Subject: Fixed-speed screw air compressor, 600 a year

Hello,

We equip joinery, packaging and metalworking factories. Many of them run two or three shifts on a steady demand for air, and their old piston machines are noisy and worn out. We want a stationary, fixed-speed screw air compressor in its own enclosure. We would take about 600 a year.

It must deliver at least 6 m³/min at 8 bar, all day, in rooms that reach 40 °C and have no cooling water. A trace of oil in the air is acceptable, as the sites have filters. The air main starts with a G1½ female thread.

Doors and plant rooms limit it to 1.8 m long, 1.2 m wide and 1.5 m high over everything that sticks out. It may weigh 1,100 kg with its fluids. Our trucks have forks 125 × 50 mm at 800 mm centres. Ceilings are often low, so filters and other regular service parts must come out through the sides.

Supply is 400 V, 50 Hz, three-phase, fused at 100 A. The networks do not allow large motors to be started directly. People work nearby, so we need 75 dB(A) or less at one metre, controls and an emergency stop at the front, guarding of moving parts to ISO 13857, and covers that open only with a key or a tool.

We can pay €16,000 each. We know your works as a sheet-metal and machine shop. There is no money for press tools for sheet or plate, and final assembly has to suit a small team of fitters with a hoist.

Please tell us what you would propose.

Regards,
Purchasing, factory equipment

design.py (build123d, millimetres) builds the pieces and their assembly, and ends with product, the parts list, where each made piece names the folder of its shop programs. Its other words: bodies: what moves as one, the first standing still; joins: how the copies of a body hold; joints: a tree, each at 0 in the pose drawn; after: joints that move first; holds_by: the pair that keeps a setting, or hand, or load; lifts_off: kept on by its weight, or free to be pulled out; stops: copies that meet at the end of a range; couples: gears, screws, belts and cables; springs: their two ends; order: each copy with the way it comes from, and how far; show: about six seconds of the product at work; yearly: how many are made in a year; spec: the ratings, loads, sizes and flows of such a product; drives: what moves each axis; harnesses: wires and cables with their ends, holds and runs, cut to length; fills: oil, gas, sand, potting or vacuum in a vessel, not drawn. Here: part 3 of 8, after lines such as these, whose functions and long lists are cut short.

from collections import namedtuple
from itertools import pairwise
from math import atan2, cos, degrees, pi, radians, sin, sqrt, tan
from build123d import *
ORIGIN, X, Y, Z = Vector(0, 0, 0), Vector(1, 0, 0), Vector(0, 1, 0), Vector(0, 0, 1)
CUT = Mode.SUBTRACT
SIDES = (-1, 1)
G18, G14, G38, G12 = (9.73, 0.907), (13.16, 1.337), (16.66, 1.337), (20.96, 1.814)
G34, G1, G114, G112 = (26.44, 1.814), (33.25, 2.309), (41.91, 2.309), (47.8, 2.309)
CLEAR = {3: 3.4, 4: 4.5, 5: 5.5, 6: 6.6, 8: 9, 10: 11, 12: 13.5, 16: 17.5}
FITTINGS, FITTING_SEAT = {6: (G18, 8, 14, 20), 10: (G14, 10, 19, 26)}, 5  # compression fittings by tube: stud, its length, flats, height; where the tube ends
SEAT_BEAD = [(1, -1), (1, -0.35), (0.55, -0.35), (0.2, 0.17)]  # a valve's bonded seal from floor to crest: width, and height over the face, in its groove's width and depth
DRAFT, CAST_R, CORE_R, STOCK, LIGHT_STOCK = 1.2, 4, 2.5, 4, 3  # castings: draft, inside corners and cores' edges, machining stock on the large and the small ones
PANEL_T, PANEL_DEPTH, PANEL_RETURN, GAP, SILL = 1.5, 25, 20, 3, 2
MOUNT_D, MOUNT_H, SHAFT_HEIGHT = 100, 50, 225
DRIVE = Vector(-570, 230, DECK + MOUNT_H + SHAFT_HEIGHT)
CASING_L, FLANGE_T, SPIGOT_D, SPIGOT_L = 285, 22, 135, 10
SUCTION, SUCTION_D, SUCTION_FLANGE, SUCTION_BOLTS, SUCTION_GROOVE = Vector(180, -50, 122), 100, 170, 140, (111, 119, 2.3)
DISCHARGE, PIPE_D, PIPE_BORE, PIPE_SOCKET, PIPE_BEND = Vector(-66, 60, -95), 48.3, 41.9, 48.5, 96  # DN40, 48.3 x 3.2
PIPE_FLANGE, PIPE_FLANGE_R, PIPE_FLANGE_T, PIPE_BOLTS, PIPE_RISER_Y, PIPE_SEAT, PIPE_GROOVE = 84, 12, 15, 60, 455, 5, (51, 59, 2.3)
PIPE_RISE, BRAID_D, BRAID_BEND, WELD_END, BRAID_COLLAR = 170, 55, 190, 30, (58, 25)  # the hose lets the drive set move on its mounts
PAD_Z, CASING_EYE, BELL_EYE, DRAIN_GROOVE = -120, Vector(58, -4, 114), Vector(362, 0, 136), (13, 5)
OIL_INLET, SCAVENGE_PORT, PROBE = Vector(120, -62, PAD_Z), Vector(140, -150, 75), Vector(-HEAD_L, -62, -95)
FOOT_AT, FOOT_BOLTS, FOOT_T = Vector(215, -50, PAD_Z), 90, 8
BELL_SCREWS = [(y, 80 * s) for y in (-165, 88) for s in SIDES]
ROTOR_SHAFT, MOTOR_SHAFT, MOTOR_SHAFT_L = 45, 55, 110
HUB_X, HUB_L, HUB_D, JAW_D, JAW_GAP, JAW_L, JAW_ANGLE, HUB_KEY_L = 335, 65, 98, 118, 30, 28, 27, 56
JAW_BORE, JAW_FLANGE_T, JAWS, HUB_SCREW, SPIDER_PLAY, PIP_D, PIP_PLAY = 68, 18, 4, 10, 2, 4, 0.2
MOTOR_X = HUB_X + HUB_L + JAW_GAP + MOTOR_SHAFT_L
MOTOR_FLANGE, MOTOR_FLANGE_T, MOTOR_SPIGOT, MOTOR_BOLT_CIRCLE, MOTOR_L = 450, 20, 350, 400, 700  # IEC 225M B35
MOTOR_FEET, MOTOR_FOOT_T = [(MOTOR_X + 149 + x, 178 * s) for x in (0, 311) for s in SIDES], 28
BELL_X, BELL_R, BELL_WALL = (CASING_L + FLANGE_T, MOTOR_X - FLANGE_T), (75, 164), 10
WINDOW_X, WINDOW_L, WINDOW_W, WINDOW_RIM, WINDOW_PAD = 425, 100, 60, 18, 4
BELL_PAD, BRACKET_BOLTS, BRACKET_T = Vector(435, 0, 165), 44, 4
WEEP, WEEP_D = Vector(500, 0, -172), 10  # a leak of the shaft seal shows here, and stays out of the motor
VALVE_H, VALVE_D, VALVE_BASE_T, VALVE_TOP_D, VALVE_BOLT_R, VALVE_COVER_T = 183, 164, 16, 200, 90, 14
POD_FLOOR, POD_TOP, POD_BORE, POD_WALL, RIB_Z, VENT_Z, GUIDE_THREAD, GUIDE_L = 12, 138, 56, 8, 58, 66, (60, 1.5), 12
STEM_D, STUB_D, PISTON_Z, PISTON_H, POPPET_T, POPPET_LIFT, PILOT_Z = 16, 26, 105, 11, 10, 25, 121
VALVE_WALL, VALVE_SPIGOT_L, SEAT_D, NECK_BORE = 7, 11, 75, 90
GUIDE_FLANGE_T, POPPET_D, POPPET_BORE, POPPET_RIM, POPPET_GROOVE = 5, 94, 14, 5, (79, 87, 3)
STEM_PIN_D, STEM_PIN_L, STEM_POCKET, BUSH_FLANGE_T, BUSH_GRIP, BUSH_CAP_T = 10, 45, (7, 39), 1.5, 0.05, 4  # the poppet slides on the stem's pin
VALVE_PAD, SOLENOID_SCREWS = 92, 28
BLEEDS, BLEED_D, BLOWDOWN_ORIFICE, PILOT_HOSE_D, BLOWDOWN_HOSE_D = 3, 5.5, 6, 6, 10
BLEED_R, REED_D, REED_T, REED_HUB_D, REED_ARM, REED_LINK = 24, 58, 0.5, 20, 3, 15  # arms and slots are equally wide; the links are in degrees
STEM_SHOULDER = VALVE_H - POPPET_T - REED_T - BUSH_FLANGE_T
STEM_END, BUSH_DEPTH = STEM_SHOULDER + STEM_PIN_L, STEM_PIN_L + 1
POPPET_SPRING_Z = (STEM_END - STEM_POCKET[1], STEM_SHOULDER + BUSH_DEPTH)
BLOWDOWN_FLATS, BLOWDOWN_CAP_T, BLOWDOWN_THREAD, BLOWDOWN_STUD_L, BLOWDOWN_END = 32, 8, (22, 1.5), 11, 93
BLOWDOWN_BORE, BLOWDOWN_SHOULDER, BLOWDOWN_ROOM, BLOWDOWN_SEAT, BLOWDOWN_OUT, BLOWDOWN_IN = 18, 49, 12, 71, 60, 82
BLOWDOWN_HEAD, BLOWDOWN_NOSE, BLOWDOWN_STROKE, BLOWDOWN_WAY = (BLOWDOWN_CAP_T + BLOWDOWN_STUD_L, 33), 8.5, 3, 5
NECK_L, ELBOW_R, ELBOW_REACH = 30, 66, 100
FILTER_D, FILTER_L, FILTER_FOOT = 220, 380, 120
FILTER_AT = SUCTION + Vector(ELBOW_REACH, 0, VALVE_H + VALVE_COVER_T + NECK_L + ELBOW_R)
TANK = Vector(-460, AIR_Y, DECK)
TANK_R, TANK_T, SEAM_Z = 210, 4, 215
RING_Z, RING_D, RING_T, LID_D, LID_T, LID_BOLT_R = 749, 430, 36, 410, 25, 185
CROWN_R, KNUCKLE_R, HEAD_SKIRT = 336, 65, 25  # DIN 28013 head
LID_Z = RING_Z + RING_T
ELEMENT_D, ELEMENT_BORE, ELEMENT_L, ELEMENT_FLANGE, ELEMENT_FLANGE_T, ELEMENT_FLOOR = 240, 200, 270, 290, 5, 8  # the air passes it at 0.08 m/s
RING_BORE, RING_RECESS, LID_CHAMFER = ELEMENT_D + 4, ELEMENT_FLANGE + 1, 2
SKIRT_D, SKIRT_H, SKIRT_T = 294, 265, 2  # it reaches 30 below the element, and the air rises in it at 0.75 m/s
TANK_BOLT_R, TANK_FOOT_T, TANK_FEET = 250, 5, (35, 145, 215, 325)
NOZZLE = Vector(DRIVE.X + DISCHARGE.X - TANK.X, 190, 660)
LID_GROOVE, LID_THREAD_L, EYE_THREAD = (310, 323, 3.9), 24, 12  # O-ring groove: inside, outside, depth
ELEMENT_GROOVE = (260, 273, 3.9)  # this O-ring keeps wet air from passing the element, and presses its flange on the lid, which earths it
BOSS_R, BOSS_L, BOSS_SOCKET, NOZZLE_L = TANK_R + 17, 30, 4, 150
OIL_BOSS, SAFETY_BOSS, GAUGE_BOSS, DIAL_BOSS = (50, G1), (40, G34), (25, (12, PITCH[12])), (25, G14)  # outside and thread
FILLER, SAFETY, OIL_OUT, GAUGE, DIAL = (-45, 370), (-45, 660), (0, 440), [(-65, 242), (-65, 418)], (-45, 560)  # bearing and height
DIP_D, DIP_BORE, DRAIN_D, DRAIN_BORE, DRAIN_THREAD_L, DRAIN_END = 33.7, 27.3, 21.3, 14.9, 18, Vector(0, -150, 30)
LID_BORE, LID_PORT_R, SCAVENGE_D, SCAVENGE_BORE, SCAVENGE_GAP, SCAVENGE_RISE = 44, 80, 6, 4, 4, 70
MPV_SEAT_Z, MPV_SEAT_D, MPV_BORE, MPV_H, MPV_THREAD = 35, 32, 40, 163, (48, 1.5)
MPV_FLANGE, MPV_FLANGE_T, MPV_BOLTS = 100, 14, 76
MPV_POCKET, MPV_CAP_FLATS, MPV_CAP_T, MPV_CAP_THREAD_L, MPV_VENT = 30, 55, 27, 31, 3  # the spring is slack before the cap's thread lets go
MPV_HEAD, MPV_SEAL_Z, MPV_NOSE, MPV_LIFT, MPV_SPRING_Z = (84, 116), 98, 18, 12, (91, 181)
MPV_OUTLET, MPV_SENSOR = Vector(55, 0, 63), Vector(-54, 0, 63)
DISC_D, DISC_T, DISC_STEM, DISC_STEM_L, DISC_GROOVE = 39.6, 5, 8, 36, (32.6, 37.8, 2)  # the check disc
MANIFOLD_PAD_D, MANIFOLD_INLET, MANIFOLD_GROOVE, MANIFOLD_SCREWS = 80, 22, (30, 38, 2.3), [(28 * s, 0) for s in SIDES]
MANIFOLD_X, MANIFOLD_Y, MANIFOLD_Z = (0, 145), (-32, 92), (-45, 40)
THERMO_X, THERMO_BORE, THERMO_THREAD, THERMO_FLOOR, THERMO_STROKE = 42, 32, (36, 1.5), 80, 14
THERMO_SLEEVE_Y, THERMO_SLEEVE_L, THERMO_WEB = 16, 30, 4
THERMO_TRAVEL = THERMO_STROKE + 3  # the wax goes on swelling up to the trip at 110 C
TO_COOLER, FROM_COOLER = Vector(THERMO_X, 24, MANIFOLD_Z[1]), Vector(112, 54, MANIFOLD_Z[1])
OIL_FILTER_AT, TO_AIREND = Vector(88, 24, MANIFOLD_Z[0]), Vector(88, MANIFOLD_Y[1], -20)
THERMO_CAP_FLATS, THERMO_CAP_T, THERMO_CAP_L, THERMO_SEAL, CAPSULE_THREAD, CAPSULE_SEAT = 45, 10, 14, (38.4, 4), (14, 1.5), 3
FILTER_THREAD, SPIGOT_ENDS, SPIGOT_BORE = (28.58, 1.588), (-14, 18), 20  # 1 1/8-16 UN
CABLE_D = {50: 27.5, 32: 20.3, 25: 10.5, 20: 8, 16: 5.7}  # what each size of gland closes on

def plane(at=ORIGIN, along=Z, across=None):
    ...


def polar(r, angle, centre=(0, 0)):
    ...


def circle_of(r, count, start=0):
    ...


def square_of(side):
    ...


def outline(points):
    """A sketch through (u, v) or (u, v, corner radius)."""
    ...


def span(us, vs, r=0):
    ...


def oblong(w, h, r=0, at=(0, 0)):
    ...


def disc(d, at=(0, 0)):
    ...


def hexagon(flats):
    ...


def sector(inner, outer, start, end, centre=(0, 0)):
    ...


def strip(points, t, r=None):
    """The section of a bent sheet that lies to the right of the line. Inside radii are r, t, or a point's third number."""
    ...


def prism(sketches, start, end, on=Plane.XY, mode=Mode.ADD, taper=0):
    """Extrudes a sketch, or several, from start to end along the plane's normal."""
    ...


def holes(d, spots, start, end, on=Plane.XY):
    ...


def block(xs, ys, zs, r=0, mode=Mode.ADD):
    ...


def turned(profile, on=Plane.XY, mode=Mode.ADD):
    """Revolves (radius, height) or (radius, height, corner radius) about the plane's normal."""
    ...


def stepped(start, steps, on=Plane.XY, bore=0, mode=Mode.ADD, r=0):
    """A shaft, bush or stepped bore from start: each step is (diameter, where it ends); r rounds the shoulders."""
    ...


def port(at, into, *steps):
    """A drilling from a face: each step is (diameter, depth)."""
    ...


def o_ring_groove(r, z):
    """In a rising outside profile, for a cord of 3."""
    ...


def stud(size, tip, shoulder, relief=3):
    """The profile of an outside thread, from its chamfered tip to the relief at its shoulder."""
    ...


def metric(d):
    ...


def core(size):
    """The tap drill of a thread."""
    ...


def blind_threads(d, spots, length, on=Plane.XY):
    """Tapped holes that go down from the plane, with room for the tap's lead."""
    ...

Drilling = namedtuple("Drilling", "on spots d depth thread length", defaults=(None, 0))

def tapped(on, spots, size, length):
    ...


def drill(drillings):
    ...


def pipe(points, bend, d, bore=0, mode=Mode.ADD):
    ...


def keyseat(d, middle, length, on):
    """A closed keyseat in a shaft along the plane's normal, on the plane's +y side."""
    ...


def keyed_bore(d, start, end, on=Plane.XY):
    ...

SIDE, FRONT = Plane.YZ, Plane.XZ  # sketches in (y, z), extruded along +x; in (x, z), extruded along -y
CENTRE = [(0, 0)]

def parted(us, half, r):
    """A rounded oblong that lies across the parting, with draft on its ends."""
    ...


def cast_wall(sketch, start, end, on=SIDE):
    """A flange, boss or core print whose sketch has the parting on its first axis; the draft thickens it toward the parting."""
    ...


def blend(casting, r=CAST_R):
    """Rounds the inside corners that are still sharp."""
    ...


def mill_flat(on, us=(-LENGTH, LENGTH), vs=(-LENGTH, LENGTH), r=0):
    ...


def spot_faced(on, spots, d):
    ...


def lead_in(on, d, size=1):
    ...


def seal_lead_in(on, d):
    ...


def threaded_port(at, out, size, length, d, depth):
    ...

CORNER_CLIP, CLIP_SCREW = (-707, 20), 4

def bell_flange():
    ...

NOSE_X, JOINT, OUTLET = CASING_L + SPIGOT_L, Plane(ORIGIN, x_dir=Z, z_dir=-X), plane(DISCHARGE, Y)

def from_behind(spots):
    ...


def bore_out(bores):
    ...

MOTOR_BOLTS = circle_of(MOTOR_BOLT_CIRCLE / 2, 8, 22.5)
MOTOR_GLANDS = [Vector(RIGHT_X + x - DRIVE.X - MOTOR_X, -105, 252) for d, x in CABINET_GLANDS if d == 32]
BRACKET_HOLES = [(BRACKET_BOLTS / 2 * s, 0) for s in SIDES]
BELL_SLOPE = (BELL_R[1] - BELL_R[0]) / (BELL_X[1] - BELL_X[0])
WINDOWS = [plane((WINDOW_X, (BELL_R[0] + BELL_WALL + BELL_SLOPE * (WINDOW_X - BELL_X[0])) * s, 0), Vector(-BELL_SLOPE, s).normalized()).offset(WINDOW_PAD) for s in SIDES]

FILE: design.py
WINDOW_BOLTS = [((WINDOW_L + WINDOW_RIM) / 2 * s, 0) for s in SIDES]


def jaw_gap():
    """The room between two jaws, as the cutter sweeps it."""
    first, last = (45 + JAW_ANGLE) / 2, (45 - JAW_ANGLE) / 2 + 360 / JAWS
    return outline([(0, 0, 11), (*polar(0.75 * JAW_D, first), 11), (*polar(0.75 * JAW_D, last), 11)])


def make_coupling_hub(bore):
    neck, top = HUB_L - JAW_FLANGE_T, HUB_L + JAW_L
    with BuildPart() as hub:
        turned([(bore / 2, 0, -1), (HUB_D / 2, 0, -2), (HUB_D / 2, neck, 3), (JAW_D / 2, neck, -1), (JAW_D / 2, top, -1), (JAW_BORE / 2, top, -1), (JAW_BORE / 2, HUB_L), (bore / 2, HUB_L)])
        prism([Rot(0, 0, 360 * k / JAWS) * jaw_gap() for k in range(JAWS)], HUB_L, top, mode=CUT)
        keyed_bore(bore, 0, HUB_L)
        port((0, HUB_D / 2, HUB_L / 2), -Y, (HUB_SCREW, HUB_D / 2))  # set screw on the key
    return hub.part


def make_coupling_spider():
    """It tapers both ways from the parting, which also crowns the legs. It is thinner than the gap, and passes no thrust; soft pips keep it in the middle."""
    half, low, middle, high = (45 - JAW_ANGLE) / 2, SPIDER_PLAY, JAW_GAP / 2, JAW_GAP - SPIDER_PLAY
    with BuildPart() as spider:
        turned([(25.3, low), (32.7, low), (33, middle), (32.7, high), (25.3, high), (25, middle)])
        leg = outline([polar(30, -half), (*polar(JAW_D / 2 - 1, -half), 2), (*polar(JAW_D / 2 - 1, half), 2), polar(30, half)])
        for end in (low + 1, high - 1):
            prism([Rot(0, 0, 180 * k / JAWS) * leg for k in range(2 * JAWS)], middle, end, taper=1)
        for start, end in ((low + 1, PIP_PLAY), (high - 1, JAW_GAP - PIP_PLAY)):
            prism([disc(PIP_D, spot) for spot in circle_of((JAW_D + JAW_BORE) / 4, JAWS)], start, end, taper=15)
    return spider.part


def window_shape(rim=0):
    return oblong(WINDOW_L + 2 * rim, WINDOW_W + 2 * rim, WINDOW_W / 2 + rim)


def make_coupling_guard():
    with BuildPart() as guard:
        prism(window_shape(WINDOW_RIM), 0, PANEL_T)
        prism([oblong(6, WINDOW_W - 16, 3, (12 * k, 0)) for k in range(-3, 4)], 0, PANEL_T, mode=CUT)
        holes(CLEAR[6], WINDOW_BOLTS, 0, PANEL_T)
    return guard.part


BELL_BORES = [(X * CASING_L, X, SPIGOT_D + 0.04, FLANGE_T), (X * MOTOR_X, -X, MOTOR_SPIGOT + 0.04, 6)]  # the second is the IEC 225 B5 recess
BELL_SPOT_FACES = [spot_faced(plane(BELL_EYE), CENTRE, 40)]
BELL_PADS = [(window, (-WINDOW_L / 2 - 22, WINDOW_L / 2 + 22), (-WINDOW_W, WINDOW_W)) for window in WINDOWS] + [(plane(BELL_PAD), (-45, 45), (-45, 45))]
BELL_HOLES = [tapped(JOINT.offset(-CASING_L), from_behind(BELL_SCREWS), metric(16), FLANGE_T + 6), tapped(SIDE.offset(MOTOR_X), MOTOR_BOLTS, metric(16), FLANGE_T + 8),
              tapped(plane(BELL_PAD), BRACKET_HOLES, metric(8), 14), tapped(plane(BELL_EYE), CENTRE, metric(EYE_THREAD), 24), *(tapped(window, WINDOW_BOLTS, metric(6), 17) for window in WINDOWS),
              Drilling(plane(WEEP, Vector(-BELL_SLOPE, 0, -1).normalized()), CENTRE, WEEP_D, 2 * BELL_WALL)]


def bell_casting():
    (neck, mouth), (small, large) = BELL_X, BELL_R
    with BuildPart() as casting:
        turned([(0, neck), (small + BELL_WALL, neck), (large + BELL_WALL, mouth), (0, mouth)], plane(along=X, across=-Z))
        add(cast_wall(bell_flange(), CASING_L - LIGHT_STOCK, neck))
        add(cast_wall(disc(MOTOR_FLANGE), mouth, MOTOR_X + STOCK))
        prism(oblong(BRACKET_BOLTS + 28, 40, 8), STOCK, -70, plane(BELL_PAD), taper=-3)
        prism(disc(34), 2, -50, plane(BELL_EYE), taper=-3)
        for window in WINDOWS:
            add(cast_wall(window_shape(WINDOW_RIM), -24, LIGHT_STOCK, window))
        blend(casting)
    return casting.part


def bell_core():
    """It also forms the face of the motor flange."""
    (neck, mouth), (small, large), throat, face, rim = BELL_X, BELL_R, SPIGOT_D / 2 - STOCK, MOTOR_X + STOCK, MOTOR_FLANGE / 2 + STOCK
    with BuildPart() as sand:
        turned([(0, CASING_L - 10), (throat, CASING_L - 10), (throat, neck - 11), (small, neck, 10), (large, mouth, 10), (large, face), (rim, face), (rim, face + 10),
                (0, face + 10)], plane(along=X, across=-Z))
        for window in WINDOWS:
            prism(window_shape(), 10, -30, window)
    return sand.part


def make_bell_housing():
    with BuildPart() as bell:
        add(bell_casting())
        add(bell_core(), mode=CUT)
        mill_flat(JOINT.offset(-CASING_L))
        mill_flat(SIDE.offset(MOTOR_X))
        for pad in BELL_PADS:
            mill_flat(*pad)
        bore_out(BELL_BORES)
        drill(BELL_SPOT_FACES + BELL_HOLES)
    return bell.part


def make_motor_case():
    """IEC 225M, foot and flange; x runs from the flange face."""
    frame_r, fin_r, frame_x, cowl_x = 188, 220, (85, 520), 510
    feet = [(x - MOTOR_X, y) for x, y in MOTOR_FEET]
    with BuildPart() as case:
        turned([(0, 0), (160, 0), (160, -5), (MOTOR_SPIGOT / 2, -5), (MOTOR_SPIGOT / 2, 0), (MOTOR_FLANGE / 2, 0), (MOTOR_FLANGE / 2, MOTOR_FLANGE_T),
                (160, MOTOR_FLANGE_T, 8), (170, frame_x[0]), (frame_r, frame_x[0]), (frame_r, cowl_x), (fin_r + 3, cowl_x), (fin_r + 3, MOTOR_L, 55), (0, MOTOR_L)], SIDE)
        fin = span((frame_r - 2, fin_r), (-2.5, 2.5))
        prism([Rot(0, 0, 90 + a * s) * fin for s in SIDES for a in range(16, 124, 7)], frame_x[0] + 10, frame_x[1], SIDE)
        for s in SIDES:
            foot = [(120 * s, -120), (120 * s, -SHAFT_HEIGHT), (217 * s, -SHAFT_HEIGHT), (217 * s, MOTOR_FOOT_T - SHAFT_HEIGHT), (145 * s, MOTOR_FOOT_T - SHAFT_HEIGHT), (145 * s, -110)]
            prism(outline(foot), feet[0][0] - 42, feet[2][0] + 42, SIDE)
        block((250, 390), (-70, 70), (160, 230), 10)
        block((215, 425), (-105, 105), (225, 305), 16)  # terminal box, its lid and two glands
        block((210, 430), (-110, 110), (305, 325), 20)
        for gland in MOTOR_GLANDS:
            stepped(0, [(42, 35)], plane(gland, -Y), bore=CABLE_D[32])
        prism(disc(44, (140, 0)), 170, 228)  # lifting eye
        stepped(-8, [(72, 8)], plane((140, 0, 258), Y), bore=40)
        prism([sector(r, r + 14, a + 4, a + 56) for r in range(50, 160, 24) for a in range(0, 360, 60)], MOTOR_L - 4, MOTOR_L, SIDE, CUT)  # fan grille
        holes(18.5, MOTOR_BOLTS, 0, MOTOR_FLANGE_T, SIDE)
        holes(18.5, feet, -SHAFT_HEIGHT, MOTOR_FOOT_T - SHAFT_HEIGHT)
        holes(60.1, CENTRE, 0, cowl_x, SIDE)
    return case.part


def make_motor_shaft():
    with BuildPart() as shaft:
        stepped(-MOTOR_SHAFT_L, [(MOTOR_SHAFT, 0), (60, 509.9)], SIDE)
        keyseat(MOTOR_SHAFT, HUB_L / 2 - MOTOR_SHAFT_L, HUB_KEY_L, SIDE)
    return shaft.part


def make_mount():
    r = MOUNT_D / 2
    with BuildPart() as mount:
        turned([(0, -20), (8, -20), (8, 0), (r, 0), (r, 4), (r - 6, MOUNT_H / 2, 40), (r, MOUNT_H - 4), (r, MOUNT_H), (8, MOUNT_H), (8, MOUNT_H + 50), (0, MOUNT_H + 50)])
    return mount.part


def make_airend_foot():
    high, back, nose = SHAFT_HEIGHT + PAD_Z, -48, 34
    with BuildPart() as foot:
        prism(strip([(nose, 0), (back, 0), (back, high), (nose, high)], FOOT_T, 12), -FOOT_BOLTS / 2 - 20, FOOT_BOLTS / 2 + 20, FRONT)
        holes(CLEAR[16], CENTRE, 0, FOOT_T)
        holes(CLEAR[12], [(0, FOOT_BOLTS / 2 * s) for s in SIDES], high - FOOT_T, high)
    return foot.part


# ======== Inlet valve and air filter


VALVE_SCREWS = circle_of(VALVE_BOLT_R, 6, 30)
PILOT_PAD, BLOWDOWN_PAD = plane((-VALVE_PAD, 0, PILOT_Z), -X, Z), plane((VALVE_PAD, 0, PILOT_Z), X, Z)
CLIP_PAD = plane((-SUCTION_FLANGE / 2, -48, VALVE_BASE_T / 2), -X, -Y)
SPANNER_HOLES = Drilling(plane(Z * GUIDE_FLANGE_T), circle_of(24, 2), 5, 4)
IDLE_BLEED = Drilling(plane(Z * POPPET_T), circle_of(BLEED_R, BLEEDS), BLEED_D, POPPET_T)
SOLENOID_HOLES = [(SOLENOID_SCREWS / 2 * s, 0) for s in SIDES]


VALVE_BORE = VALVE_D - 2 * VALVE_WALL
INLET_STEPS = [(VALVE_BORE, VALVE_H - VALVE_SPIGOT_L - 3), (POD_BORE + 22, POD_TOP), (GUIDE_THREAD[0], POD_TOP - GUIDE_L - 1), (core(GUIDE_THREAD), PISTON_Z + PISTON_H), (POD_BORE, POD_FLOOR)]
INLET_LEAD_INS = [(plane(Z * VALVE_H), VALVE_BORE), (plane(Z * INLET_STEPS[3][1]), POD_BORE)]  # the pilot holes open above the second, where the piston's ring passes free
STEM_HOLES = [Drilling(plane(Z * STEM_END), CENTRE, *STEM_POCKET), Drilling(plane((0, STEM_PIN_D / 2, POPPET_SPRING_Z[0] + 2), Y), CENTRE, 1.5, STEM_PIN_D / 2)]  # spring pocket and its vent
INLET_PADS = [(PILOT_PAD, (-26, 26), (-22, 22)), (BLOWDOWN_PAD, (-26, 26), (-22, 22)), (CLIP_PAD, (-150, 50), (-12, 30))]
PILOT_WAYS = [Drilling(face, CENTRE, d, abs(face.origin.X) - POD_BORE / 2 + 3) for face, d in ((PILOT_PAD, 7.5), (BLOWDOWN_PAD, 7.5), (plane((VALVE_D / 2, 0, VENT_Z), X), 6))]
INLET_HOLES = [tapped(PILOT_PAD, SOLENOID_HOLES, metric(4), 10), tapped(CLIP_PAD, CENTRE, metric(CLIP_SCREW), 10), tapped(BLOWDOWN_PAD, CENTRE, G14, BLOWDOWN_STUD_L + 2),
               Drilling(plane(along=-Z), square_of(SUCTION_BOLTS), CLEAR[12], VALVE_BASE_T + 1), tapped(plane(Z * VALVE_H), VALVE_SCREWS, metric(8), VALVE_BASE_T + 6)]
# The inlet cover's spigot, flange and neck: diameter, from, to
COVER_STEPS = [(VALVE_BORE - 0.1, -VALVE_SPIGOT_L, 0), (VALVE_TOP_D, 0, VALVE_COVER_T), (SUCTION_D, VALVE_COVER_T, VALVE_COVER_T + NECK_L)]
INLET_COVER_HOLES = [Drilling(plane(Z * VALVE_COVER_T), VALVE_SCREWS, CLEAR[8], VALVE_COVER_T)]
BLOWDOWN_INLET, BLOWDOWN_OUTLET = (plane((0, BLOWDOWN_FLATS / 2 * s, z), Y * s) for s, z in ((1, BLOWDOWN_IN), (-1, BLOWDOWN_OUT)))
BLOWDOWN_PORTS = [Drilling(face, CENTRE, core(size), depth, size, length) for face, size, depth, length in ((BLOWDOWN_INLET, G14, 19, 13), (BLOWDOWN_OUTLET, G38, 15, 11))]
BLOWDOWN_JET = Drilling(plane(Z * BLOWDOWN_SEAT, -Z), CENTRE, BLOWDOWN_ORIFICE, BLOWDOWN_IN - BLOWDOWN_SEAT)


def inlet_casting():
    r, throat, half = VALVE_D / 2, SUCTION_D / 2 + VALVE_WALL, SUCTION_FLANGE / 2
    with BuildPart() as casting:
        turned([(0, 0), (throat, 0), (throat, VALVE_BASE_T - 2), (r, 52, 20), (r, VALVE_H), (0, VALVE_H)])
        add(cast_wall(parted((-half - 2, half), half, 15), -LIGHT_STOCK, VALVE_BASE_T + 1.5, Plane.XY))
        add(cast_wall(disc(VALVE_TOP_D), VALVE_H - VALVE_BASE_T, VALVE_H + LIGHT_STOCK, Plane.XY))
        add(cast_wall(parted((-22, 22), 18, 6), -20, LIGHT_STOCK, PILOT_PAD))
        add(cast_wall(disc(34), -20, LIGHT_STOCK, BLOWDOWN_PAD))
        blend(casting)
    return casting.part


def hollow_inlet_casting():
    """The air cylinder stands in the stream on two ribs: one brings the pilot air, the other takes it on to the blowdown valve and vents the spring room."""
    r, throat, pod, lip = VALVE_BORE / 2, SUCTION_D / 2, POD_BORE / 2 + POD_WALL, VALVE_H - VALVE_SPIGOT_L - 5
    with BuildPart() as casting:
        add(inlet_casting())
        turned([(0, -10), (throat, -10), (throat, VALVE_BASE_T + 2, 10), (r, 54, 13), (r, lip - 12, 20), (r - LIGHT_STOCK, lip, 20), (r - LIGHT_STOCK, VALVE_H + 10), (0, VALVE_H + 10)], mode=CUT)
        turned([(0, POD_FLOOR - POD_WALL), (pod, POD_FLOOR - POD_WALL, 10), (pod, POD_TOP + LIGHT_STOCK), (0, POD_TOP + LIGHT_STOCK)])
        prism(span((-8, 8), (RIB_Z, POD_TOP - 6), 7), -r - 3, r + 3, SIDE)
        prism(disc(POD_BORE - 2 * LIGHT_STOCK), POD_FLOOR + LIGHT_STOCK, VALVE_H, mode=CUT)
        blend(casting, 3)
    return casting.part


def make_inlet_body():
    with BuildPart() as body:
        add(hollow_inlet_casting())
        mill_flat(plane(along=-Z))
        mill_flat(plane(Z * VALVE_H))
        for pad in INLET_PADS:
            mill_flat(*pad)
        stepped(VALVE_BASE_T, [(2 * SUCTION_FLANGE, VALVE_BASE_T + 2 * STOCK)], bore=SUCTION_FLANGE + 2, mode=CUT)  # under the bolts' heads
        stepped(VALVE_H, INLET_STEPS, mode=CUT)
        for mouth in INLET_LEAD_INS:
            seal_lead_in(*mouth)
        drill(PILOT_WAYS + INLET_HOLES)
    return body.part


def make_inlet_cover():
    """The poppet's seat, with the neck for the elbow."""
    (spigot, start, _), (flange, _, back), (neck, _, end) = COVER_STEPS
    with BuildPart() as cover:
        turned([(SEAT_D / 2, 0), (spigot / 2 - 7, 0, 2), (spigot / 2 - 7, start), (spigot / 2, start, -1), *o_ring_groove(spigot / 2, start / 2), (spigot / 2, 0), (flange / 2, 0), (flange / 2, back, -0.5),
                (neck / 2, back), (neck / 2, end, -1.5), (NECK_BORE / 2, end), (NECK_BORE / 2, back + 4), (SEAT_D / 2, 5)])
        drill(INLET_COVER_HOLES)
    return cover.part


def make_stem_guide():
    r = STEM_D / 2
    with BuildPart() as guide:
        turned([(r, -GUIDE_L, -0.5), *stud(GUIDE_THREAD, -GUIDE_L, 0), (POD_BORE / 2 + 7, 0), (POD_BORE / 2 + 7, GUIDE_FLANGE_T), (r, GUIDE_FLANGE_T)])
        stepped(-6.7, [(STEM_D + 4.2, -3.3)], mode=CUT)  # O-ring
        drill([SPANNER_HOLES])
    return guide.part


def make_inlet_piston():
    """Piston and stem in one; the stub below it guides the inner spring and stops the stroke. The shoulder pushes the poppet shut, and only suction draws it open."""
    r, stem, pin, foot, crown = (POD_BORE - 0.1) / 2, (STEM_D - 0.06) / 2, (STEM_PIN_D - 0.08) / 2, POD_FLOOR + POPPET_LIFT, PISTON_Z + PISTON_H
    with BuildPart() as piston:
        turned([(0, foot), (STUB_D / 2, foot, -2), (STUB_D / 2, PISTON_Z, 1), (r, PISTON_Z, -1), *o_ring_groove(r, PISTON_Z + PISTON_H / 2), (r, crown, -1), (stem, crown, 3), (stem, STEM_SHOULDER, -1),
                (pin, STEM_SHOULDER), (pin, STEM_END, -0.5), (0, STEM_END)])
        drill(STEM_HOLES)
    return piston.part

def make_poppet_bush():
    """A blind guide, pressed into the poppet; its flange holds the reed. On it the poppet shuts against back flow, wherever the piston stands."""
    seat, r, bore, top = (POPPET_BORE + BUSH_GRIP) / 2, POPPET_BORE / 2 - 0.25, STEM_PIN_D / 2, BUSH_DEPTH + BUSH_CAP_T
    face = VALVE_H - STEM_SHOULDER
    with BuildPart() as bush:
        turned([(bore, 0, -0.3), (REED_HUB_D / 2, 0), (REED_HUB_D / 2, BUSH_FLANGE_T), (seat, BUSH_FLANGE_T), (seat, face), (r, face + 1), (r, top, -1.5), (0, top), (0, BUSH_DEPTH), (bore, BUSH_DEPTH)])
    return bush.part


def make_poppet():
    inner, outer, depth = POPPET_GROOVE
    with BuildPart() as poppet:
        turned([(POPPET_BORE / 2, 0), (REED_D / 2 + 1, 0), (POPPET_D / 2, POPPET_T - POPPET_RIM), (POPPET_D / 2, POPPET_T), (POPPET_BORE / 2, POPPET_T)])
        stepped(POPPET_T - depth, [(outer, POPPET_T)], bore=inner, mode=CUT)
        drill([IDLE_BLEED])
    return poppet.part


def make_seat_seal(groove):
    """Vulcanised to the floor and both walls of its groove. The seat presses the bead by 15%, and then the metal takes the load."""
    inner, outer, depth = groove
    with BuildPart() as seal:
        turned([((outer + inner + (outer - inner) * wide * s) / 4, depth * high) for s in SIDES for wide, high in SEAT_BEAD[::s]])
    return seal.part


def make_bleed_reed():
    """A ring on two curved arms. Suction lifts it off the idle bleeds; at a stop it shuts with the poppet, and no oil is blown back into the air filter."""
    hub, arm_in, arm_out, ring = (REED_HUB_D / 2 + REED_ARM * k for k in range(4))
    with BuildPart() as reed:
        prism(disc(REED_D), 0, REED_T)
        for start in (0, 180):
            prism(sector(hub, arm_in, start - 180 + 2 * REED_LINK, start), 0, REED_T, mode=CUT)
            prism(sector(hub, ring, start, start + REED_LINK), 0, REED_T, mode=CUT)
            prism(sector(arm_out, ring, start + REED_LINK, start + 180 - REED_LINK), 0, REED_T, mode=CUT)
        ends = reed.faces().filter_by(GeomType.PLANE).filter_by(Axis.Z, reverse=True)
        fillet(ends.edges().filter_by(Axis.Z), 1)
        holes(POPPET_BORE + 0.2, CENTRE, 0, REED_T)
    return reed.part


def make_solenoid_valve():
    with BuildPart() as valve:
        prism(oblong(38, 30, 2), 0, 22)
        prism(oblong(30, 22, 4, (0, 11)), -15, -55, FRONT)  # coil
        prism(oblong(26, 26, 3, (0, 36)), 22, 48)  # plug
        holes(CLEAR[4], SOLENOID_HOLES, 0, 22)
        holes(3, CENTRE, 0, 12)
        port((0, -15, 11), Y, (G18[0], 9), (3, 16))
    return valve.part


def make_blowdown_cap():
    """It screws into the inlet body, and brings the pilot air to the blowdown piston."""
    end = BLOWDOWN_HEAD[0]
    with BuildPart() as cap:
        turned([(0, -BLOWDOWN_STUD_L), *stud(G14, -BLOWDOWN_STUD_L, 0, 2.5), *stud(BLOWDOWN_THREAD, end, BLOWDOWN_CAP_T)[::-1], (0, end)])
        prism(hexagon(BLOWDOWN_FLATS), 0, BLOWDOWN_CAP_T)
        holes(BLOWDOWN_WAY, CENTRE, -BLOWDOWN_STUD_L, end)
    return cap.part


def make_blowdown_body():
    """Tank air comes in under the seat, and leaves through the silencer."""
    thread_end = BLOWDOWN_HEAD[0] + 1
    with BuildPart() as body:
        prism(hexagon(BLOWDOWN_FLATS), BLOWDOWN_CAP_T, BLOWDOWN_END)
        stepped(BLOWDOWN_CAP_T, [(BLOWDOWN_THREAD[0], thread_end), (core(BLOWDOWN_THREAD), thread_end + 3), (BLOWDOWN_BORE, BLOWDOWN_SHOULDER), (BLOWDOWN_ROOM, BLOWDOWN_SEAT)], mode=CUT)
        lead_in(plane(Z * BLOWDOWN_CAP_T, -Z), BLOWDOWN_THREAD[0])
        lead_in(plane(Z * (thread_end + 3), -Z), BLOWDOWN_BORE, (core(BLOWDOWN_THREAD) - BLOWDOWN_BORE) / 2)
        drill([*BLOWDOWN_PORTS, BLOWDOWN_JET])
        for hole in BLOWDOWN_PORTS:
            turned([(0, 0), (hole.d / 2, 0), (0, -0.3 * hole.d)], hole.on.offset(-hole.depth), CUT)
    return body.part


def make_blowdown_piston():
    """Pilot air holds its nose on the seat while the machine is loaded."""
    r, nose, (start, end), tip = (BLOWDOWN_BORE - 0.08) / 2, BLOWDOWN_NOSE / 2, BLOWDOWN_HEAD, BLOWDOWN_SEAT - BLOWDOWN_STROKE
    with BuildPart() as piston:
        turned([(0, start), (r, start), *o_ring_groove(r, end - 4.5), (r, end, -0.5), (nose, end, 1), (nose, tip, -0.3), (0, tip)])
    return piston.part


def make_silencer():
    with BuildPart() as silencer:
        turned([(0, -8), (G38[0] / 2, -8), (G38[0] / 2, 6), (9.5, 6), (8, 38, 3), (0, 38)])
        prism(hexagon(22), 0, 6)
        holes(11, CENTRE, -8, 35)
    return silencer.part


def make_tube_fitting(tube, socket=None):
    """A compression fitting. It has a support sleeve for a hose, or a socket in its stud for a second tube, which is soldered in."""
    size, length, flats, high = FITTINGS[tube]
    with BuildPart() as fitting:
        stepped(-length, [(size[0], 0), (flats - 2, high)])
        prism(hexagon(flats), 0, 7)
        stepped(-length, [(tube - 2, FITTING_SEAT), (tube, high)], mode=CUT)
        if socket:
            holes(socket, CENTRE, -length, 0)
        else:
            stepped(FITTING_SEAT - 1, [(tube, FITTING_SEAT), (tube - 2, high)], bore=tube - 3)
    return fitting.part


def make_intake_elbow():
    high = NECK_L + ELBOW_R
    with BuildPart() as elbow:
        pipe([ORIGIN, (0, 0, high), (ELBOW_REACH, 0, high)], ELBOW_R, SUCTION_D + 10, SUCTION_D)
    return elbow.part


def make_hose_clip():
    r = SUCTION_D / 2 + 5
    with BuildPart() as clip:
        stepped(-6, [(2 * r + 1.6, 6)], bore=2 * r)
        block((-12, 12), (r + 0.3, r + 11), (-6, 6), 2)
    return clip.part


def make_filter_housing():
    r, mouth, foot = FILTER_D / 2, FILTER_L - 70, plane((BELL_PAD.X - FILTER_AT.X, 0, -FILTER_FOOT))
    with BuildPart() as housing:
        turned([(0, -NECK_L), (SUCTION_D / 2, -NECK_L), (SUCTION_D / 2, 0), (r - 4, 0, 16), (r - 4, mouth), (0, mouth)], SIDE)
        for x in range(190, 280, 20):
            prism(disc(FILTER_D), x, x + 6, SIDE)
        prism(disc(FILTER_D - 7), mouth - 14, mouth - 10, SIDE)  # bead for the cover's clips
        prism(disc(SUCTION_D + 6, (85, 0)), 0, -r - 30, FRONT)  # the intake faces the rear slots
        prism(oblong(BRACKET_BOLTS + 30, 36, 5), 0, 22, foot)
        turned([(0, -NECK_L), (47, -NECK_L), (47, 15), (SUCTION_D / 2, 15), (SUCTION_D / 2, 3), (r - 7, 3, 13), (r - 7, mouth), (0, mouth)], SIDE, CUT)
        holes(SUCTION_D, [(85, 0)], 0, -r - 30, FRONT)
        holes(8, BRACKET_HOLES, 0, 14, foot)
    return housing.part


def make_filter_cover():
    r, mouth = FILTER_D / 2, FILTER_L - 70
    with BuildPart() as cover:
        turned([(r - 4, mouth - 20), (r, mouth - 20), (r, mouth + 6), (r - 4, mouth + 6), (r - 6, FILTER_L, 24), (0, FILTER_L),
                (0, FILTER_L - 3), (r - 9, FILTER_L - 3, 21), (r - 7, mouth), (r - 4, mouth)], SIDE)
        prism([oblong(8, 14, 2, ((r + 2) * s, 0)) for s in SIDES], mouth - 20, mouth + 20, SIDE)  # clips
        holes(FILTER_D - 6.8, CENTRE, mouth - 14, mouth, SIDE)
    return cover.part


def make_air_element():
    with BuildPart() as element:
        prism(outline([polar(80 - 8 * (k % 2), 5 * k) for k in range(72)]), 15, FILTER_L - 15, SIDE)
        for x in (3, FILTER_L - 15):
            prism(disc(162), x, x + 12, SIDE)
        holes(SUCTION_D, CENTRE, 3, FILTER_L - 15, SIDE)  # its radial seal grips the outlet tube
    return element.part


def make_filter_bracket():
    high, web = FILTER_AT.Z - FILTER_FOOT - BELL_PAD.Z, FILTER_AT.Y / 2 - BRACKET_T / 2
    with BuildPart() as bracket:
        prism(strip([(20, 0), (web, 0), (web, high - BRACKET_T), (FILTER_AT.Y - 20, high - BRACKET_T)], BRACKET_T), -40, 40, SIDE)
        holes(CLEAR[8], BRACKET_HOLES, 0, BRACKET_T)
        holes(CLEAR[8], [(x, FILTER_AT.Y) for x, _ in BRACKET_HOLES], high - BRACKET_T, high)
    return bracket.part


# ======== Separator tank


LID_BOLTS = circle_of(LID_BOLT_R, 8, 22.5)
SCAVENGE_SPOT, PILOT_SPOT, BLOWDOWN_SPOT = (polar(LID_PORT_R, a) for a in (90, 130, 50))
LID_TOP = TANK + Z * (LID_Z + LID_T)
CROWN_Z = SEAM_Z - HEAD_SKIRT + sqrt((CROWN_R - KNUCKLE_R) ** 2 - (TANK_R - KNUCKLE_R) ** 2)  # the centre of the head's crown
CHECK_REACH, CHECK_H, CHECK_SOCKET, BANJO_L = 20, 50, 14, 30
LID_THREADS, PAD_THREADS = tapped(plane(Z * LID_T), square_of(MPV_BOLTS), metric(10), 14), tapped(Plane.XY, MANIFOLD_SCREWS, metric(10), 18)
LID_EYES = circle_of(LID_BOLT_R, 2, 90)
LID_PORTS = [Drilling(plane(Z * LID_T), spots, core(size), LID_T, size, length) for spots, size, length in (([SCAVENGE_SPOT, PILOT_SPOT], G18, 11), ([BLOWDOWN_SPOT], G14, 14))]
SHELL_BOSSES = [(FILLER, OIL_BOSS), (OIL_OUT, (MANIFOLD_PAD_D, None)), (SAFETY, SAFETY_BOSS), (GAUGE[0], GAUGE_BOSS), (GAUGE[1], GAUGE_BOSS), (DIAL, DIAL_BOSS)]
SCAVENGE_FOOT = -LID_T - ELEMENT_L + ELEMENT_FLOOR + SCAVENGE_GAP
SCAVENGE_END = DRIVE + SCAVENGE_PORT + Vector(0, -CHECK_REACH, CHECK_H - CHECK_SOCKET) - LID_TOP
PIPE_END, PIPE_RISER = TANK + NOZZLE - DRIVE - DISCHARGE, PIPE_RISER_Y - DRIVE.Y - DISCHARGE.Y
# Bent tubes: corner points, bend radius, outside, bore
TUBES = {
    "Discharge pipe": ([Y * PIPE_SEAT, Y * PIPE_RISER, (0, PIPE_RISER, PIPE_RISE)], PIPE_BEND, PIPE_D, PIPE_BORE),
    "Dip tube": ([(BOSS_R - BOSS_L + BOSS_SOCKET, 0, OIL_OUT[1]), (30, 0, OIL_OUT[1]), (30, 0, 130)], 68, DIP_D, DIP_BORE),
    "Drain pipe": ([(0, 0, CROWN_Z - CROWN_R + TANK_T), (0, 0, DRAIN_END.Z), DRAIN_END], 40, DRAIN_D, DRAIN_BORE),
    "Scavenge line": ([(*SCAVENGE_SPOT, FITTING_SEAT), (*SCAVENGE_SPOT, SCAVENGE_RISE), (SCAVENGE_END.X, SCAVENGE_END.Y, SCAVENGE_RISE), SCAVENGE_END], 24, SCAVENGE_D, SCAVENGE_BORE),
}


def on_shell(bearing, z, r=BOSS_R):
    return plane((*polar(r, bearing), z), (*polar(1, bearing), 0), Z)


def make_tank_shell():
    with BuildPart() as shell:
        stepped(SEAM_Z, [(2 * TANK_R, RING_Z)], bore=2 * (TANK_R - TANK_T))
        for spot, (d, _) in SHELL_BOSSES:
            holes(d, CENTRE, -BOSS_L, 0, on_shell(*spot))
        port(NOZZLE, -Y, (PIPE_D, NOZZLE.Y))
    return shell.part


def make_tank_head():
    knuckle = (TANK_R - KNUCKLE_R, SEAM_Z - HEAD_SKIRT)
    change = degrees(atan2(knuckle[1] - CROWN_Z, knuckle[0]))
    with BuildPart() as head:
        revolve(FRONT * sector(CROWN_R - TANK_T, CROWN_R, -90, change, (0, CROWN_Z)))
        revolve(FRONT * sector(KNUCKLE_R - TANK_T, KNUCKLE_R, change, 0, knuckle))
        stepped(knuckle[1], [(2 * TANK_R, SEAM_Z)], bore=2 * (TANK_R - TANK_T))
        holes(DRAIN_D, CENTRE, 0, SEAM_Z)
    return head.part


RING_GROOVES = [(RING_T, *LID_GROOVE), (RING_T - ELEMENT_FLANGE_T, *ELEMENT_GROOVE)]


def make_tank_ring():
    with BuildPart() as ring:
        stepped(0, [(RING_D, RING_T)], bore=RING_BORE)
        holes(RING_RECESS, CENTRE, RING_T - ELEMENT_FLANGE_T, RING_T)
        for face, inner, outer, depth in RING_GROOVES:
            stepped(face - depth, [(outer, face)], bore=inner, mode=CUT)
        blind_threads(16, LID_BOLTS, LID_THREAD_L, plane(Z * RING_T))
    return ring.part


def make_swirl_skirt():
    with BuildPart() as skirt:
        stepped(-SKIRT_H, [(SKIRT_D, 0)], bore=SKIRT_D - 2 * SKIRT_T)
    return skirt.part


def make_tank_foot():
    with BuildPart() as foot:
        prism(strip([(TANK_BOLT_R + 22, 0), (TANK_R, 0), (TANK_R, SEAM_Z + 80)], TANK_FOOT_T, 8), -30, 30, FRONT)
        holes(CLEAR[12], [(TANK_BOLT_R, 0)], 0, TANK_FOOT_T)
    return foot.part


def make_tank_boss(d, size):
    """It is welded into the shell; z = 0 is its sealing face."""
    with BuildPart() as boss:
        turned([(size[0] / 2, -BOSS_L), (d / 2, -BOSS_L, -1), (d / 2, 0, -1), (size[0] / 2, 0, -0.3)])
    return boss.part


def make_manifold_pad():
    """It is welded into the shell with its threads one above the other; the socket at the back takes the dip tube."""
    r, bore, (inner, outer, depth) = MANIFOLD_PAD_D / 2, MANIFOLD_INLET / 2, MANIFOLD_GROOVE
    with BuildPart() as pad:
        turned([(bore, -BOSS_L), (r, -BOSS_L, -1), (r, 0, -1), (bore, 0)])
        port(Z * -BOSS_L, Z, (DIP_D + 0.2, BOSS_SOCKET))
        stepped(-depth, [(outer, 0)], bore=inner, mode=CUT)
        drill([PAD_THREADS])
    return pad.part


def make_inlet_nozzle():
    with BuildPart() as nozzle:
        stepped(0, [(PIPE_D, NOZZLE_L)], bore=PIPE_BORE)
    return nozzle.part


def make_pipe_flange(tapped=False):
    """A socket-weld flange; z = 0 is its face. The tank's is tapped, the pipe's carry the O-rings."""
    inner, outer, depth = PIPE_GROOVE
    with BuildPart() as flange:
        prism(oblong(PIPE_FLANGE, PIPE_FLANGE, PIPE_FLANGE_R), 0, PIPE_FLANGE_T)
        port(ORIGIN, Z, (PIPE_BORE, PIPE_SEAT), (PIPE_SOCKET, PIPE_FLANGE_T))
        holes(10 if tapped else CLEAR[10], square_of(PIPE_BOLTS), 0, PIPE_FLANGE_T)
        if not tapped:
            stepped(0, [(outer, depth)], bore=inner, mode=CUT)
    return flange.part


def make_tube(name):
    with BuildPart() as tube:
        pipe(*TUBES[name])
    return tube.part


def make_discharge_hose():
    """Corrugated stainless hose in a wire braid, with a collar and a weld end at each end."""
    ends, fitting = [plane((0, PIPE_RISER, PIPE_RISE)), plane(PIPE_END + Y * PIPE_SEAT, Y)], WELD_END + BRAID_COLLAR[1]
    with BuildPart() as hose:
        for end in ends:
            stepped(0, [(PIPE_D, WELD_END), (BRAID_COLLAR[0], fitting)], end, PIPE_BORE)
        pipe([ends[0].offset(fitting).origin, (0, PIPE_RISER, PIPE_END.Z), ends[1].offset(fitting).origin], BRAID_BEND, BRAID_D, PIPE_BORE - 1)
    return hose.part


def make_drain_pipe():
    with BuildPart() as tube:
        pipe(*TUBES["Drain pipe"])
        stepped(0, [(DRAIN_D + 1, DRAIN_THREAD_L)], plane(DRAIN_END, Y), bore=G12[0], mode=CUT)  # G1/2
    return tube.part


def make_drain_valve():
    with BuildPart() as body:
        prism(hexagon(26), -28, 28, SIDE)
        prism(disc(32), -14, 14, SIDE)
        prism(disc(16), 0, 26)
        for s in SIDES:
            port(X * (28 * s), X * -s, (G12[0], 14), (14, 28))
        holes(20.1, CENTRE, -10.05, 10.05)
        holes(8.1, CENTRE, 0, 26)
    return body.part


def make_drain_lever():
    with BuildPart() as lever:
        stepped(-10, [(20, 10), (8, 32)])
        block((-8, 8), (-8, 80), (26.2, 29.2), 6)
        holes(13, CENTRE, -11, 11, FRONT)
    return lever.part


def make_level_gauge():
    pitch = GAUGE[1][1] - GAUGE[0][1]
    with BuildPart() as gauge:
        block((-18, pitch + 18), (-17, 17), (0, 20), 12)
        block((22, pitch - 22), (-7, 7), (17, 20), 6, CUT)
        holes(12.2, [(0, 0), (pitch, 0)], 0, 20)
    return gauge.part


def make_pressure_gauge():
    """A 63 dial with its stud at the back; the scale runs over 270 degrees, and the pointer rests at its start."""
    with BuildPart() as gauge:
        stepped(-12, [(G14[0], 14), (62, 38), (68, 44)])
        prism(oblong(14, 14), 0, 14)
        holes(58, CENTRE, 41, 44)
        prism([Rot(0, 0, 135 - 270 * k / 16) * span((22 if k % 2 else 19, 27), (-0.4, 0.4)) for k in range(17)], 40.7, 41, mode=CUT)
        prism(Rot(0, 0, 135) * outline([(-7, -2), (18, 0), (-7, 2)]), 41, 42)
        holes(3, CENTRE, -12, 10)
    return gauge.part


def make_safety_elbow():
    with BuildPart() as elbow:
        stepped(-15, [(G34[0], 0), (34, 30)])
        prism(disc(38), -19, 30, plane(Z * 30, X))
        port(Z * -15, Z, (18, 48))
        port((30, 0, 30), -X, (G34[0], 17), (20, 40))
    return elbow.part


def make_safety_valve():
    with BuildPart() as valve:
        stepped(-15, [(G34[0], 0), (30, 70), (20, 88), (6, 96)])
        prism(hexagon(32), 0, 14)
        stepped(-1, [(22, 1)], plane(Z * 105, Y), bore=17)  # test ring
        port(Z * -15, Z, (15, 32))
        holes(12, [(0, 30)], -16, 16, FRONT)
    return valve.part


def make_separator_element():
    with BuildPart() as element:
        stepped(-ELEMENT_L, [(ELEMENT_D, -ELEMENT_FLANGE_T), (ELEMENT_FLANGE, 0)])
        holes(ELEMENT_BORE, CENTRE, ELEMENT_FLOOR - ELEMENT_L, 0)
    return element.part


def make_tank_lid():
    with BuildPart() as lid:
        turned([(LID_BORE / 2, 0), (LID_D / 2, 0), (LID_D / 2, LID_T, -LID_CHAMFER), (LID_BORE / 2, LID_T)])
        stepped(LID_T - PIPE_GROOVE[2], [(PIPE_GROOVE[1], LID_T)], bore=PIPE_GROOVE[0], mode=CUT)
        holes(CLEAR[16], LID_BOLTS, 0, LID_T)
        holes(EYE_THREAD, LID_EYES, 0, LID_T)
        drill([*LID_PORTS, LID_THREADS])
    return lid.part


def make_scavenge_tube():
    """It hangs from its fitting. With the line off, the two unscrew and lift out under the roof, and the lid then slides off sideways."""
    with BuildPart() as tube:
        stepped(SCAVENGE_FOOT, [(SCAVENGE_D, 0)], bore=SCAVENGE_BORE)
    return tube.part


def make_scavenge_check():
    """A banjo with strainer, orifice and check valve; it stands still while its bolt is screwed in."""
    with BuildPart() as check:
        prism(disc(17), 0, BANJO_L, FRONT)
        prism(hexagon(17), 0, CHECK_H, plane(Y * -CHECK_REACH))
        port((0, -CHECK_REACH, CHECK_H), -Z, (SCAVENGE_D, CHECK_SOCKET), (4, CHECK_H))
        stepped(0, [(G18[0] + 0.1, CHECK_REACH - 3), (13, CHECK_REACH + 3), (G18[0] + 0.1, BANJO_L)], FRONT, mode=CUT)
    return check.part


def make_banjo_bolt():
    with BuildPart() as bolt:
        prism(disc(G18[0]), -8, BANJO_L)
        prism(hexagon(14), BANJO_L, BANJO_L + 6)
        holes(4, CENTRE, -8, CHECK_REACH + 2)
        holes(3, [(0, CHECK_REACH)], -G18[0], G18[0], FRONT)
    return bolt.part


# ======== Minimum pressure valve, oil manifold and hoses


MPV_PORT, MPV_PORT_BORE, MPV_PORT_L, MPV_THREAD_L = plane(MPV_OUTLET, X, -Z), 32, 20, MPV_CAP_THREAD_L + 2
SENSOR_PAD = plane(MPV_SENSOR, -X, Z)  # behind the check disc, so that the sensor reads the air main while the tank is vented
SENSOR_PORT = Drilling(SENSOR_PAD, CENTRE, core(G14), 29, G14, 14)
MPV_HOLES = Drilling(plane(Z * MPV_FLANGE_T), square_of(MPV_BOLTS), CLEAR[10], MPV_FLANGE_T)
MPV_SPOT_FACES = spot_faced(MPV_HOLES.on, MPV_HOLES.spots, 18)


def pressure_valve_casting():
    half = MPV_FLANGE / 2
    with BuildPart() as casting:
        turned([(0, 5), (27, 5), (27, 24, 6), (35, 32, 6), (35, 94, 6), (31, 102, 6), (31, MPV_H), (0, MPV_H)])
        add(cast_wall(disc(62), MPV_H - 5, MPV_H + LIGHT_STOCK, Plane.XY))
        add(cast_wall(parted((-half, half), half, 12), -LIGHT_STOCK, MPV_FLANGE_T + 1.5, Plane.XY))
        add(cast_wall(disc(54), -MPV_OUTLET.X, LIGHT_STOCK, MPV_PORT))
        add(cast_wall(disc(26), -28, LIGHT_STOCK, SENSOR_PAD))
        blend(casting, 3)
    return casting.part


def pressure_valve_core():
    throat, bore, floor = MPV_SEAT_D / 2 - LIGHT_STOCK, MPV_BORE / 2 - LIGHT_STOCK, MPV_SEAT_Z + LIGHT_STOCK
    with BuildPart() as sand:
        turned([(0, -10), (throat, -10), (throat, floor), (28, floor, 4), (28, 86, 4), (bore, 86), (bore, MPV_H + 10), (0, MPV_H + 10)])
        prism(disc(MPV_PORT_BORE), -MPV_OUTLET.X, 10, MPV_PORT)
    return sand.part


def make_pressure_valve_body():
    with BuildPart() as body:
        add(pressure_valve_casting())
        add(pressure_valve_core(), mode=CUT)
        for face in (plane(along=-Z), plane(Z * MPV_H), MPV_PORT, SENSOR_PAD):
            mill_flat(face)
        port(Z * MPV_H, -Z, (MPV_THREAD[0], MPV_THREAD_L), (core(MPV_THREAD), MPV_THREAD_L + 3), (MPV_BORE, MPV_H - MPV_SEAT_Z), (MPV_SEAT_D, MPV_H))
        seal_lead_in(plane(Z * (MPV_H - MPV_THREAD_L - 3)), MPV_BORE)
        drill([tapped(MPV_PORT, CENTRE, G114, MPV_PORT_L), SENSOR_PORT, MPV_SPOT_FACES, MPV_HOLES])
        lead_in(plane(Z * MPV_H), MPV_THREAD[0])
        lead_in(MPV_PORT, G114[0])
    return body.part


STEM_BORE = Drilling(plane(Z * (MPV_SEAT_Z + DISC_T), -Z), CENTRE, DISC_STEM + 0.1, DISC_STEM_L + 4)
STEM_VENT = Drilling(plane((0, MPV_NOSE / 2, MPV_SEAT_Z + DISC_T + DISC_STEM_L), Y), CENTRE, MPV_VENT, MPV_NOSE / 2)


def make_check_disc():
    """The stream holds it against the piston's nose; it drops onto the seat when the tank blows down. The rubber bead in its face seals, and the metal takes the load."""
    stem, top, (inner, outer, depth) = (DISC_STEM - 0.05) / 2, DISC_T + DISC_STEM_L, DISC_GROOVE
    with BuildPart() as check:
        turned([(0, 0), (DISC_D / 2, 0, -0.2), (DISC_D / 2, DISC_T, -2), (stem, DISC_T), (stem, top, -1), (0, top)])
        stepped(0, [(outer, depth)], bore=inner, mode=CUT)
    return check.part


def make_pressure_valve_piston():
    """Its nose guides the check disc, and holds it on the seat up to the minimum pressure."""
    r, (low, high), nose, floor = (MPV_BORE - 0.08) / 2, MPV_HEAD, MPV_SEAT_Z + DISC_T, MPV_SPRING_Z[0]
    with BuildPart() as piston:
        turned([(0, nose), (MPV_NOSE / 2, nose, -1), (MPV_NOSE / 2, low, 0.5), (r, low, -0.5), *o_ring_groove(r, MPV_SEAL_Z), (r, high, -0.5), (MPV_POCKET / 2, high, -0.5),
                (MPV_POCKET / 2, floor), (0, floor)])
        drill([STEM_BORE, STEM_VENT])
        lead_in(STEM_BORE.on, STEM_BORE.d)
    return piston.part


def make_pressure_valve_cap():
    """Its skirt stops the piston; the spring room breathes through the top."""
    stop, skirt, tip, top = MPV_HEAD[1] + MPV_LIFT, (MPV_BORE - 1) / 2, MPV_H - MPV_CAP_THREAD_L, MPV_H + MPV_CAP_T
    with BuildPart() as cap:
        turned([(0, stop), (skirt, stop, -0.5), (skirt, tip), *stud(MPV_THREAD, tip, MPV_H), (0, MPV_H)])
        prism(hexagon(MPV_CAP_FLATS), MPV_H, top)
        stepped(stop, [(MPV_POCKET, MPV_SPRING_Z[1]), (MPV_VENT, top)], mode=CUT)
    return cap.part


THERMO_MOUTH, BYPASS = Vector(THERMO_X, MANIFOLD_Y[0], 0), Vector(MANIFOLD_X[1], FROM_COOLER.Y - 1, 0)
THERMO_DEPTH = THERMO_SLEEVE_Y + THERMO_SLEEVE_L + THERMO_TRAVEL - MANIFOLD_Y[0]
SLEEVE_HOLES = Drilling(plane(along=-Z), circle_of(8.5, 6), 7, THERMO_WEB)
MANIFOLD_HOLES = [
    *threaded_port(THERMO_MOUTH, -Y, THERMO_THREAD, THERMO_CAP_L + 3, 26, THERMO_FLOOR - MANIFOLD_Y[0]),
    Drilling(plane(ORIGIN, -X), CENTRE, MANIFOLD_INLET, THERMO_X),
    *(Drilling(plane(X * x, X * s, Z), MANIFOLD_SCREWS, CLEAR[10], MANIFOLD_X[1] / 2 + 1) for x, s in zip(MANIFOLD_X, SIDES)),
    *threaded_port(TO_COOLER, Z, G34, 17, 13, TO_COOLER.Z),
    *threaded_port(FROM_COOLER, Z, G34, 17, 14, MANIFOLD_Z[1] - MANIFOLD_Z[0]),
    *threaded_port(BYPASS, X, G38, 13, 13, BYPASS.X - THERMO_X - 6),
    *threaded_port(OIL_FILTER_AT, -Z, FILTER_THREAD, -SPIGOT_ENDS[0], SPIGOT_BORE, 33),
    *threaded_port(TO_AIREND, Y, G34, 17, 16, TO_AIREND.Y - OIL_FILTER_AT.Y),
]


def make_oil_manifold():
    """Cold oil runs through the sleeve and the bypass to the filter; hot, the sleeve shuts the bypass and uncovers the cooler port."""
    with BuildPart() as manifold:
        block(MANIFOLD_X, MANIFOLD_Y, MANIFOLD_Z)
        port(THERMO_MOUTH, Y, THERMO_SEAL, (THERMO_BORE, THERMO_DEPTH))
        drill(MANIFOLD_HOLES)
    return manifold.part


def make_thermostat_sleeve():
    r, inside = (THERMO_BORE - 0.06) / 2, THERMO_BORE / 2 - 2
    with BuildPart() as sleeve:
        turned([(0, 0), (r, 0), (r, THERMO_SLEEVE_L, -0.5), (inside, THERMO_SLEEVE_L), (inside, THERMO_WEB), (0, THERMO_WEB)])
        drill([SLEEVE_HOLES])
    return sleeve.part
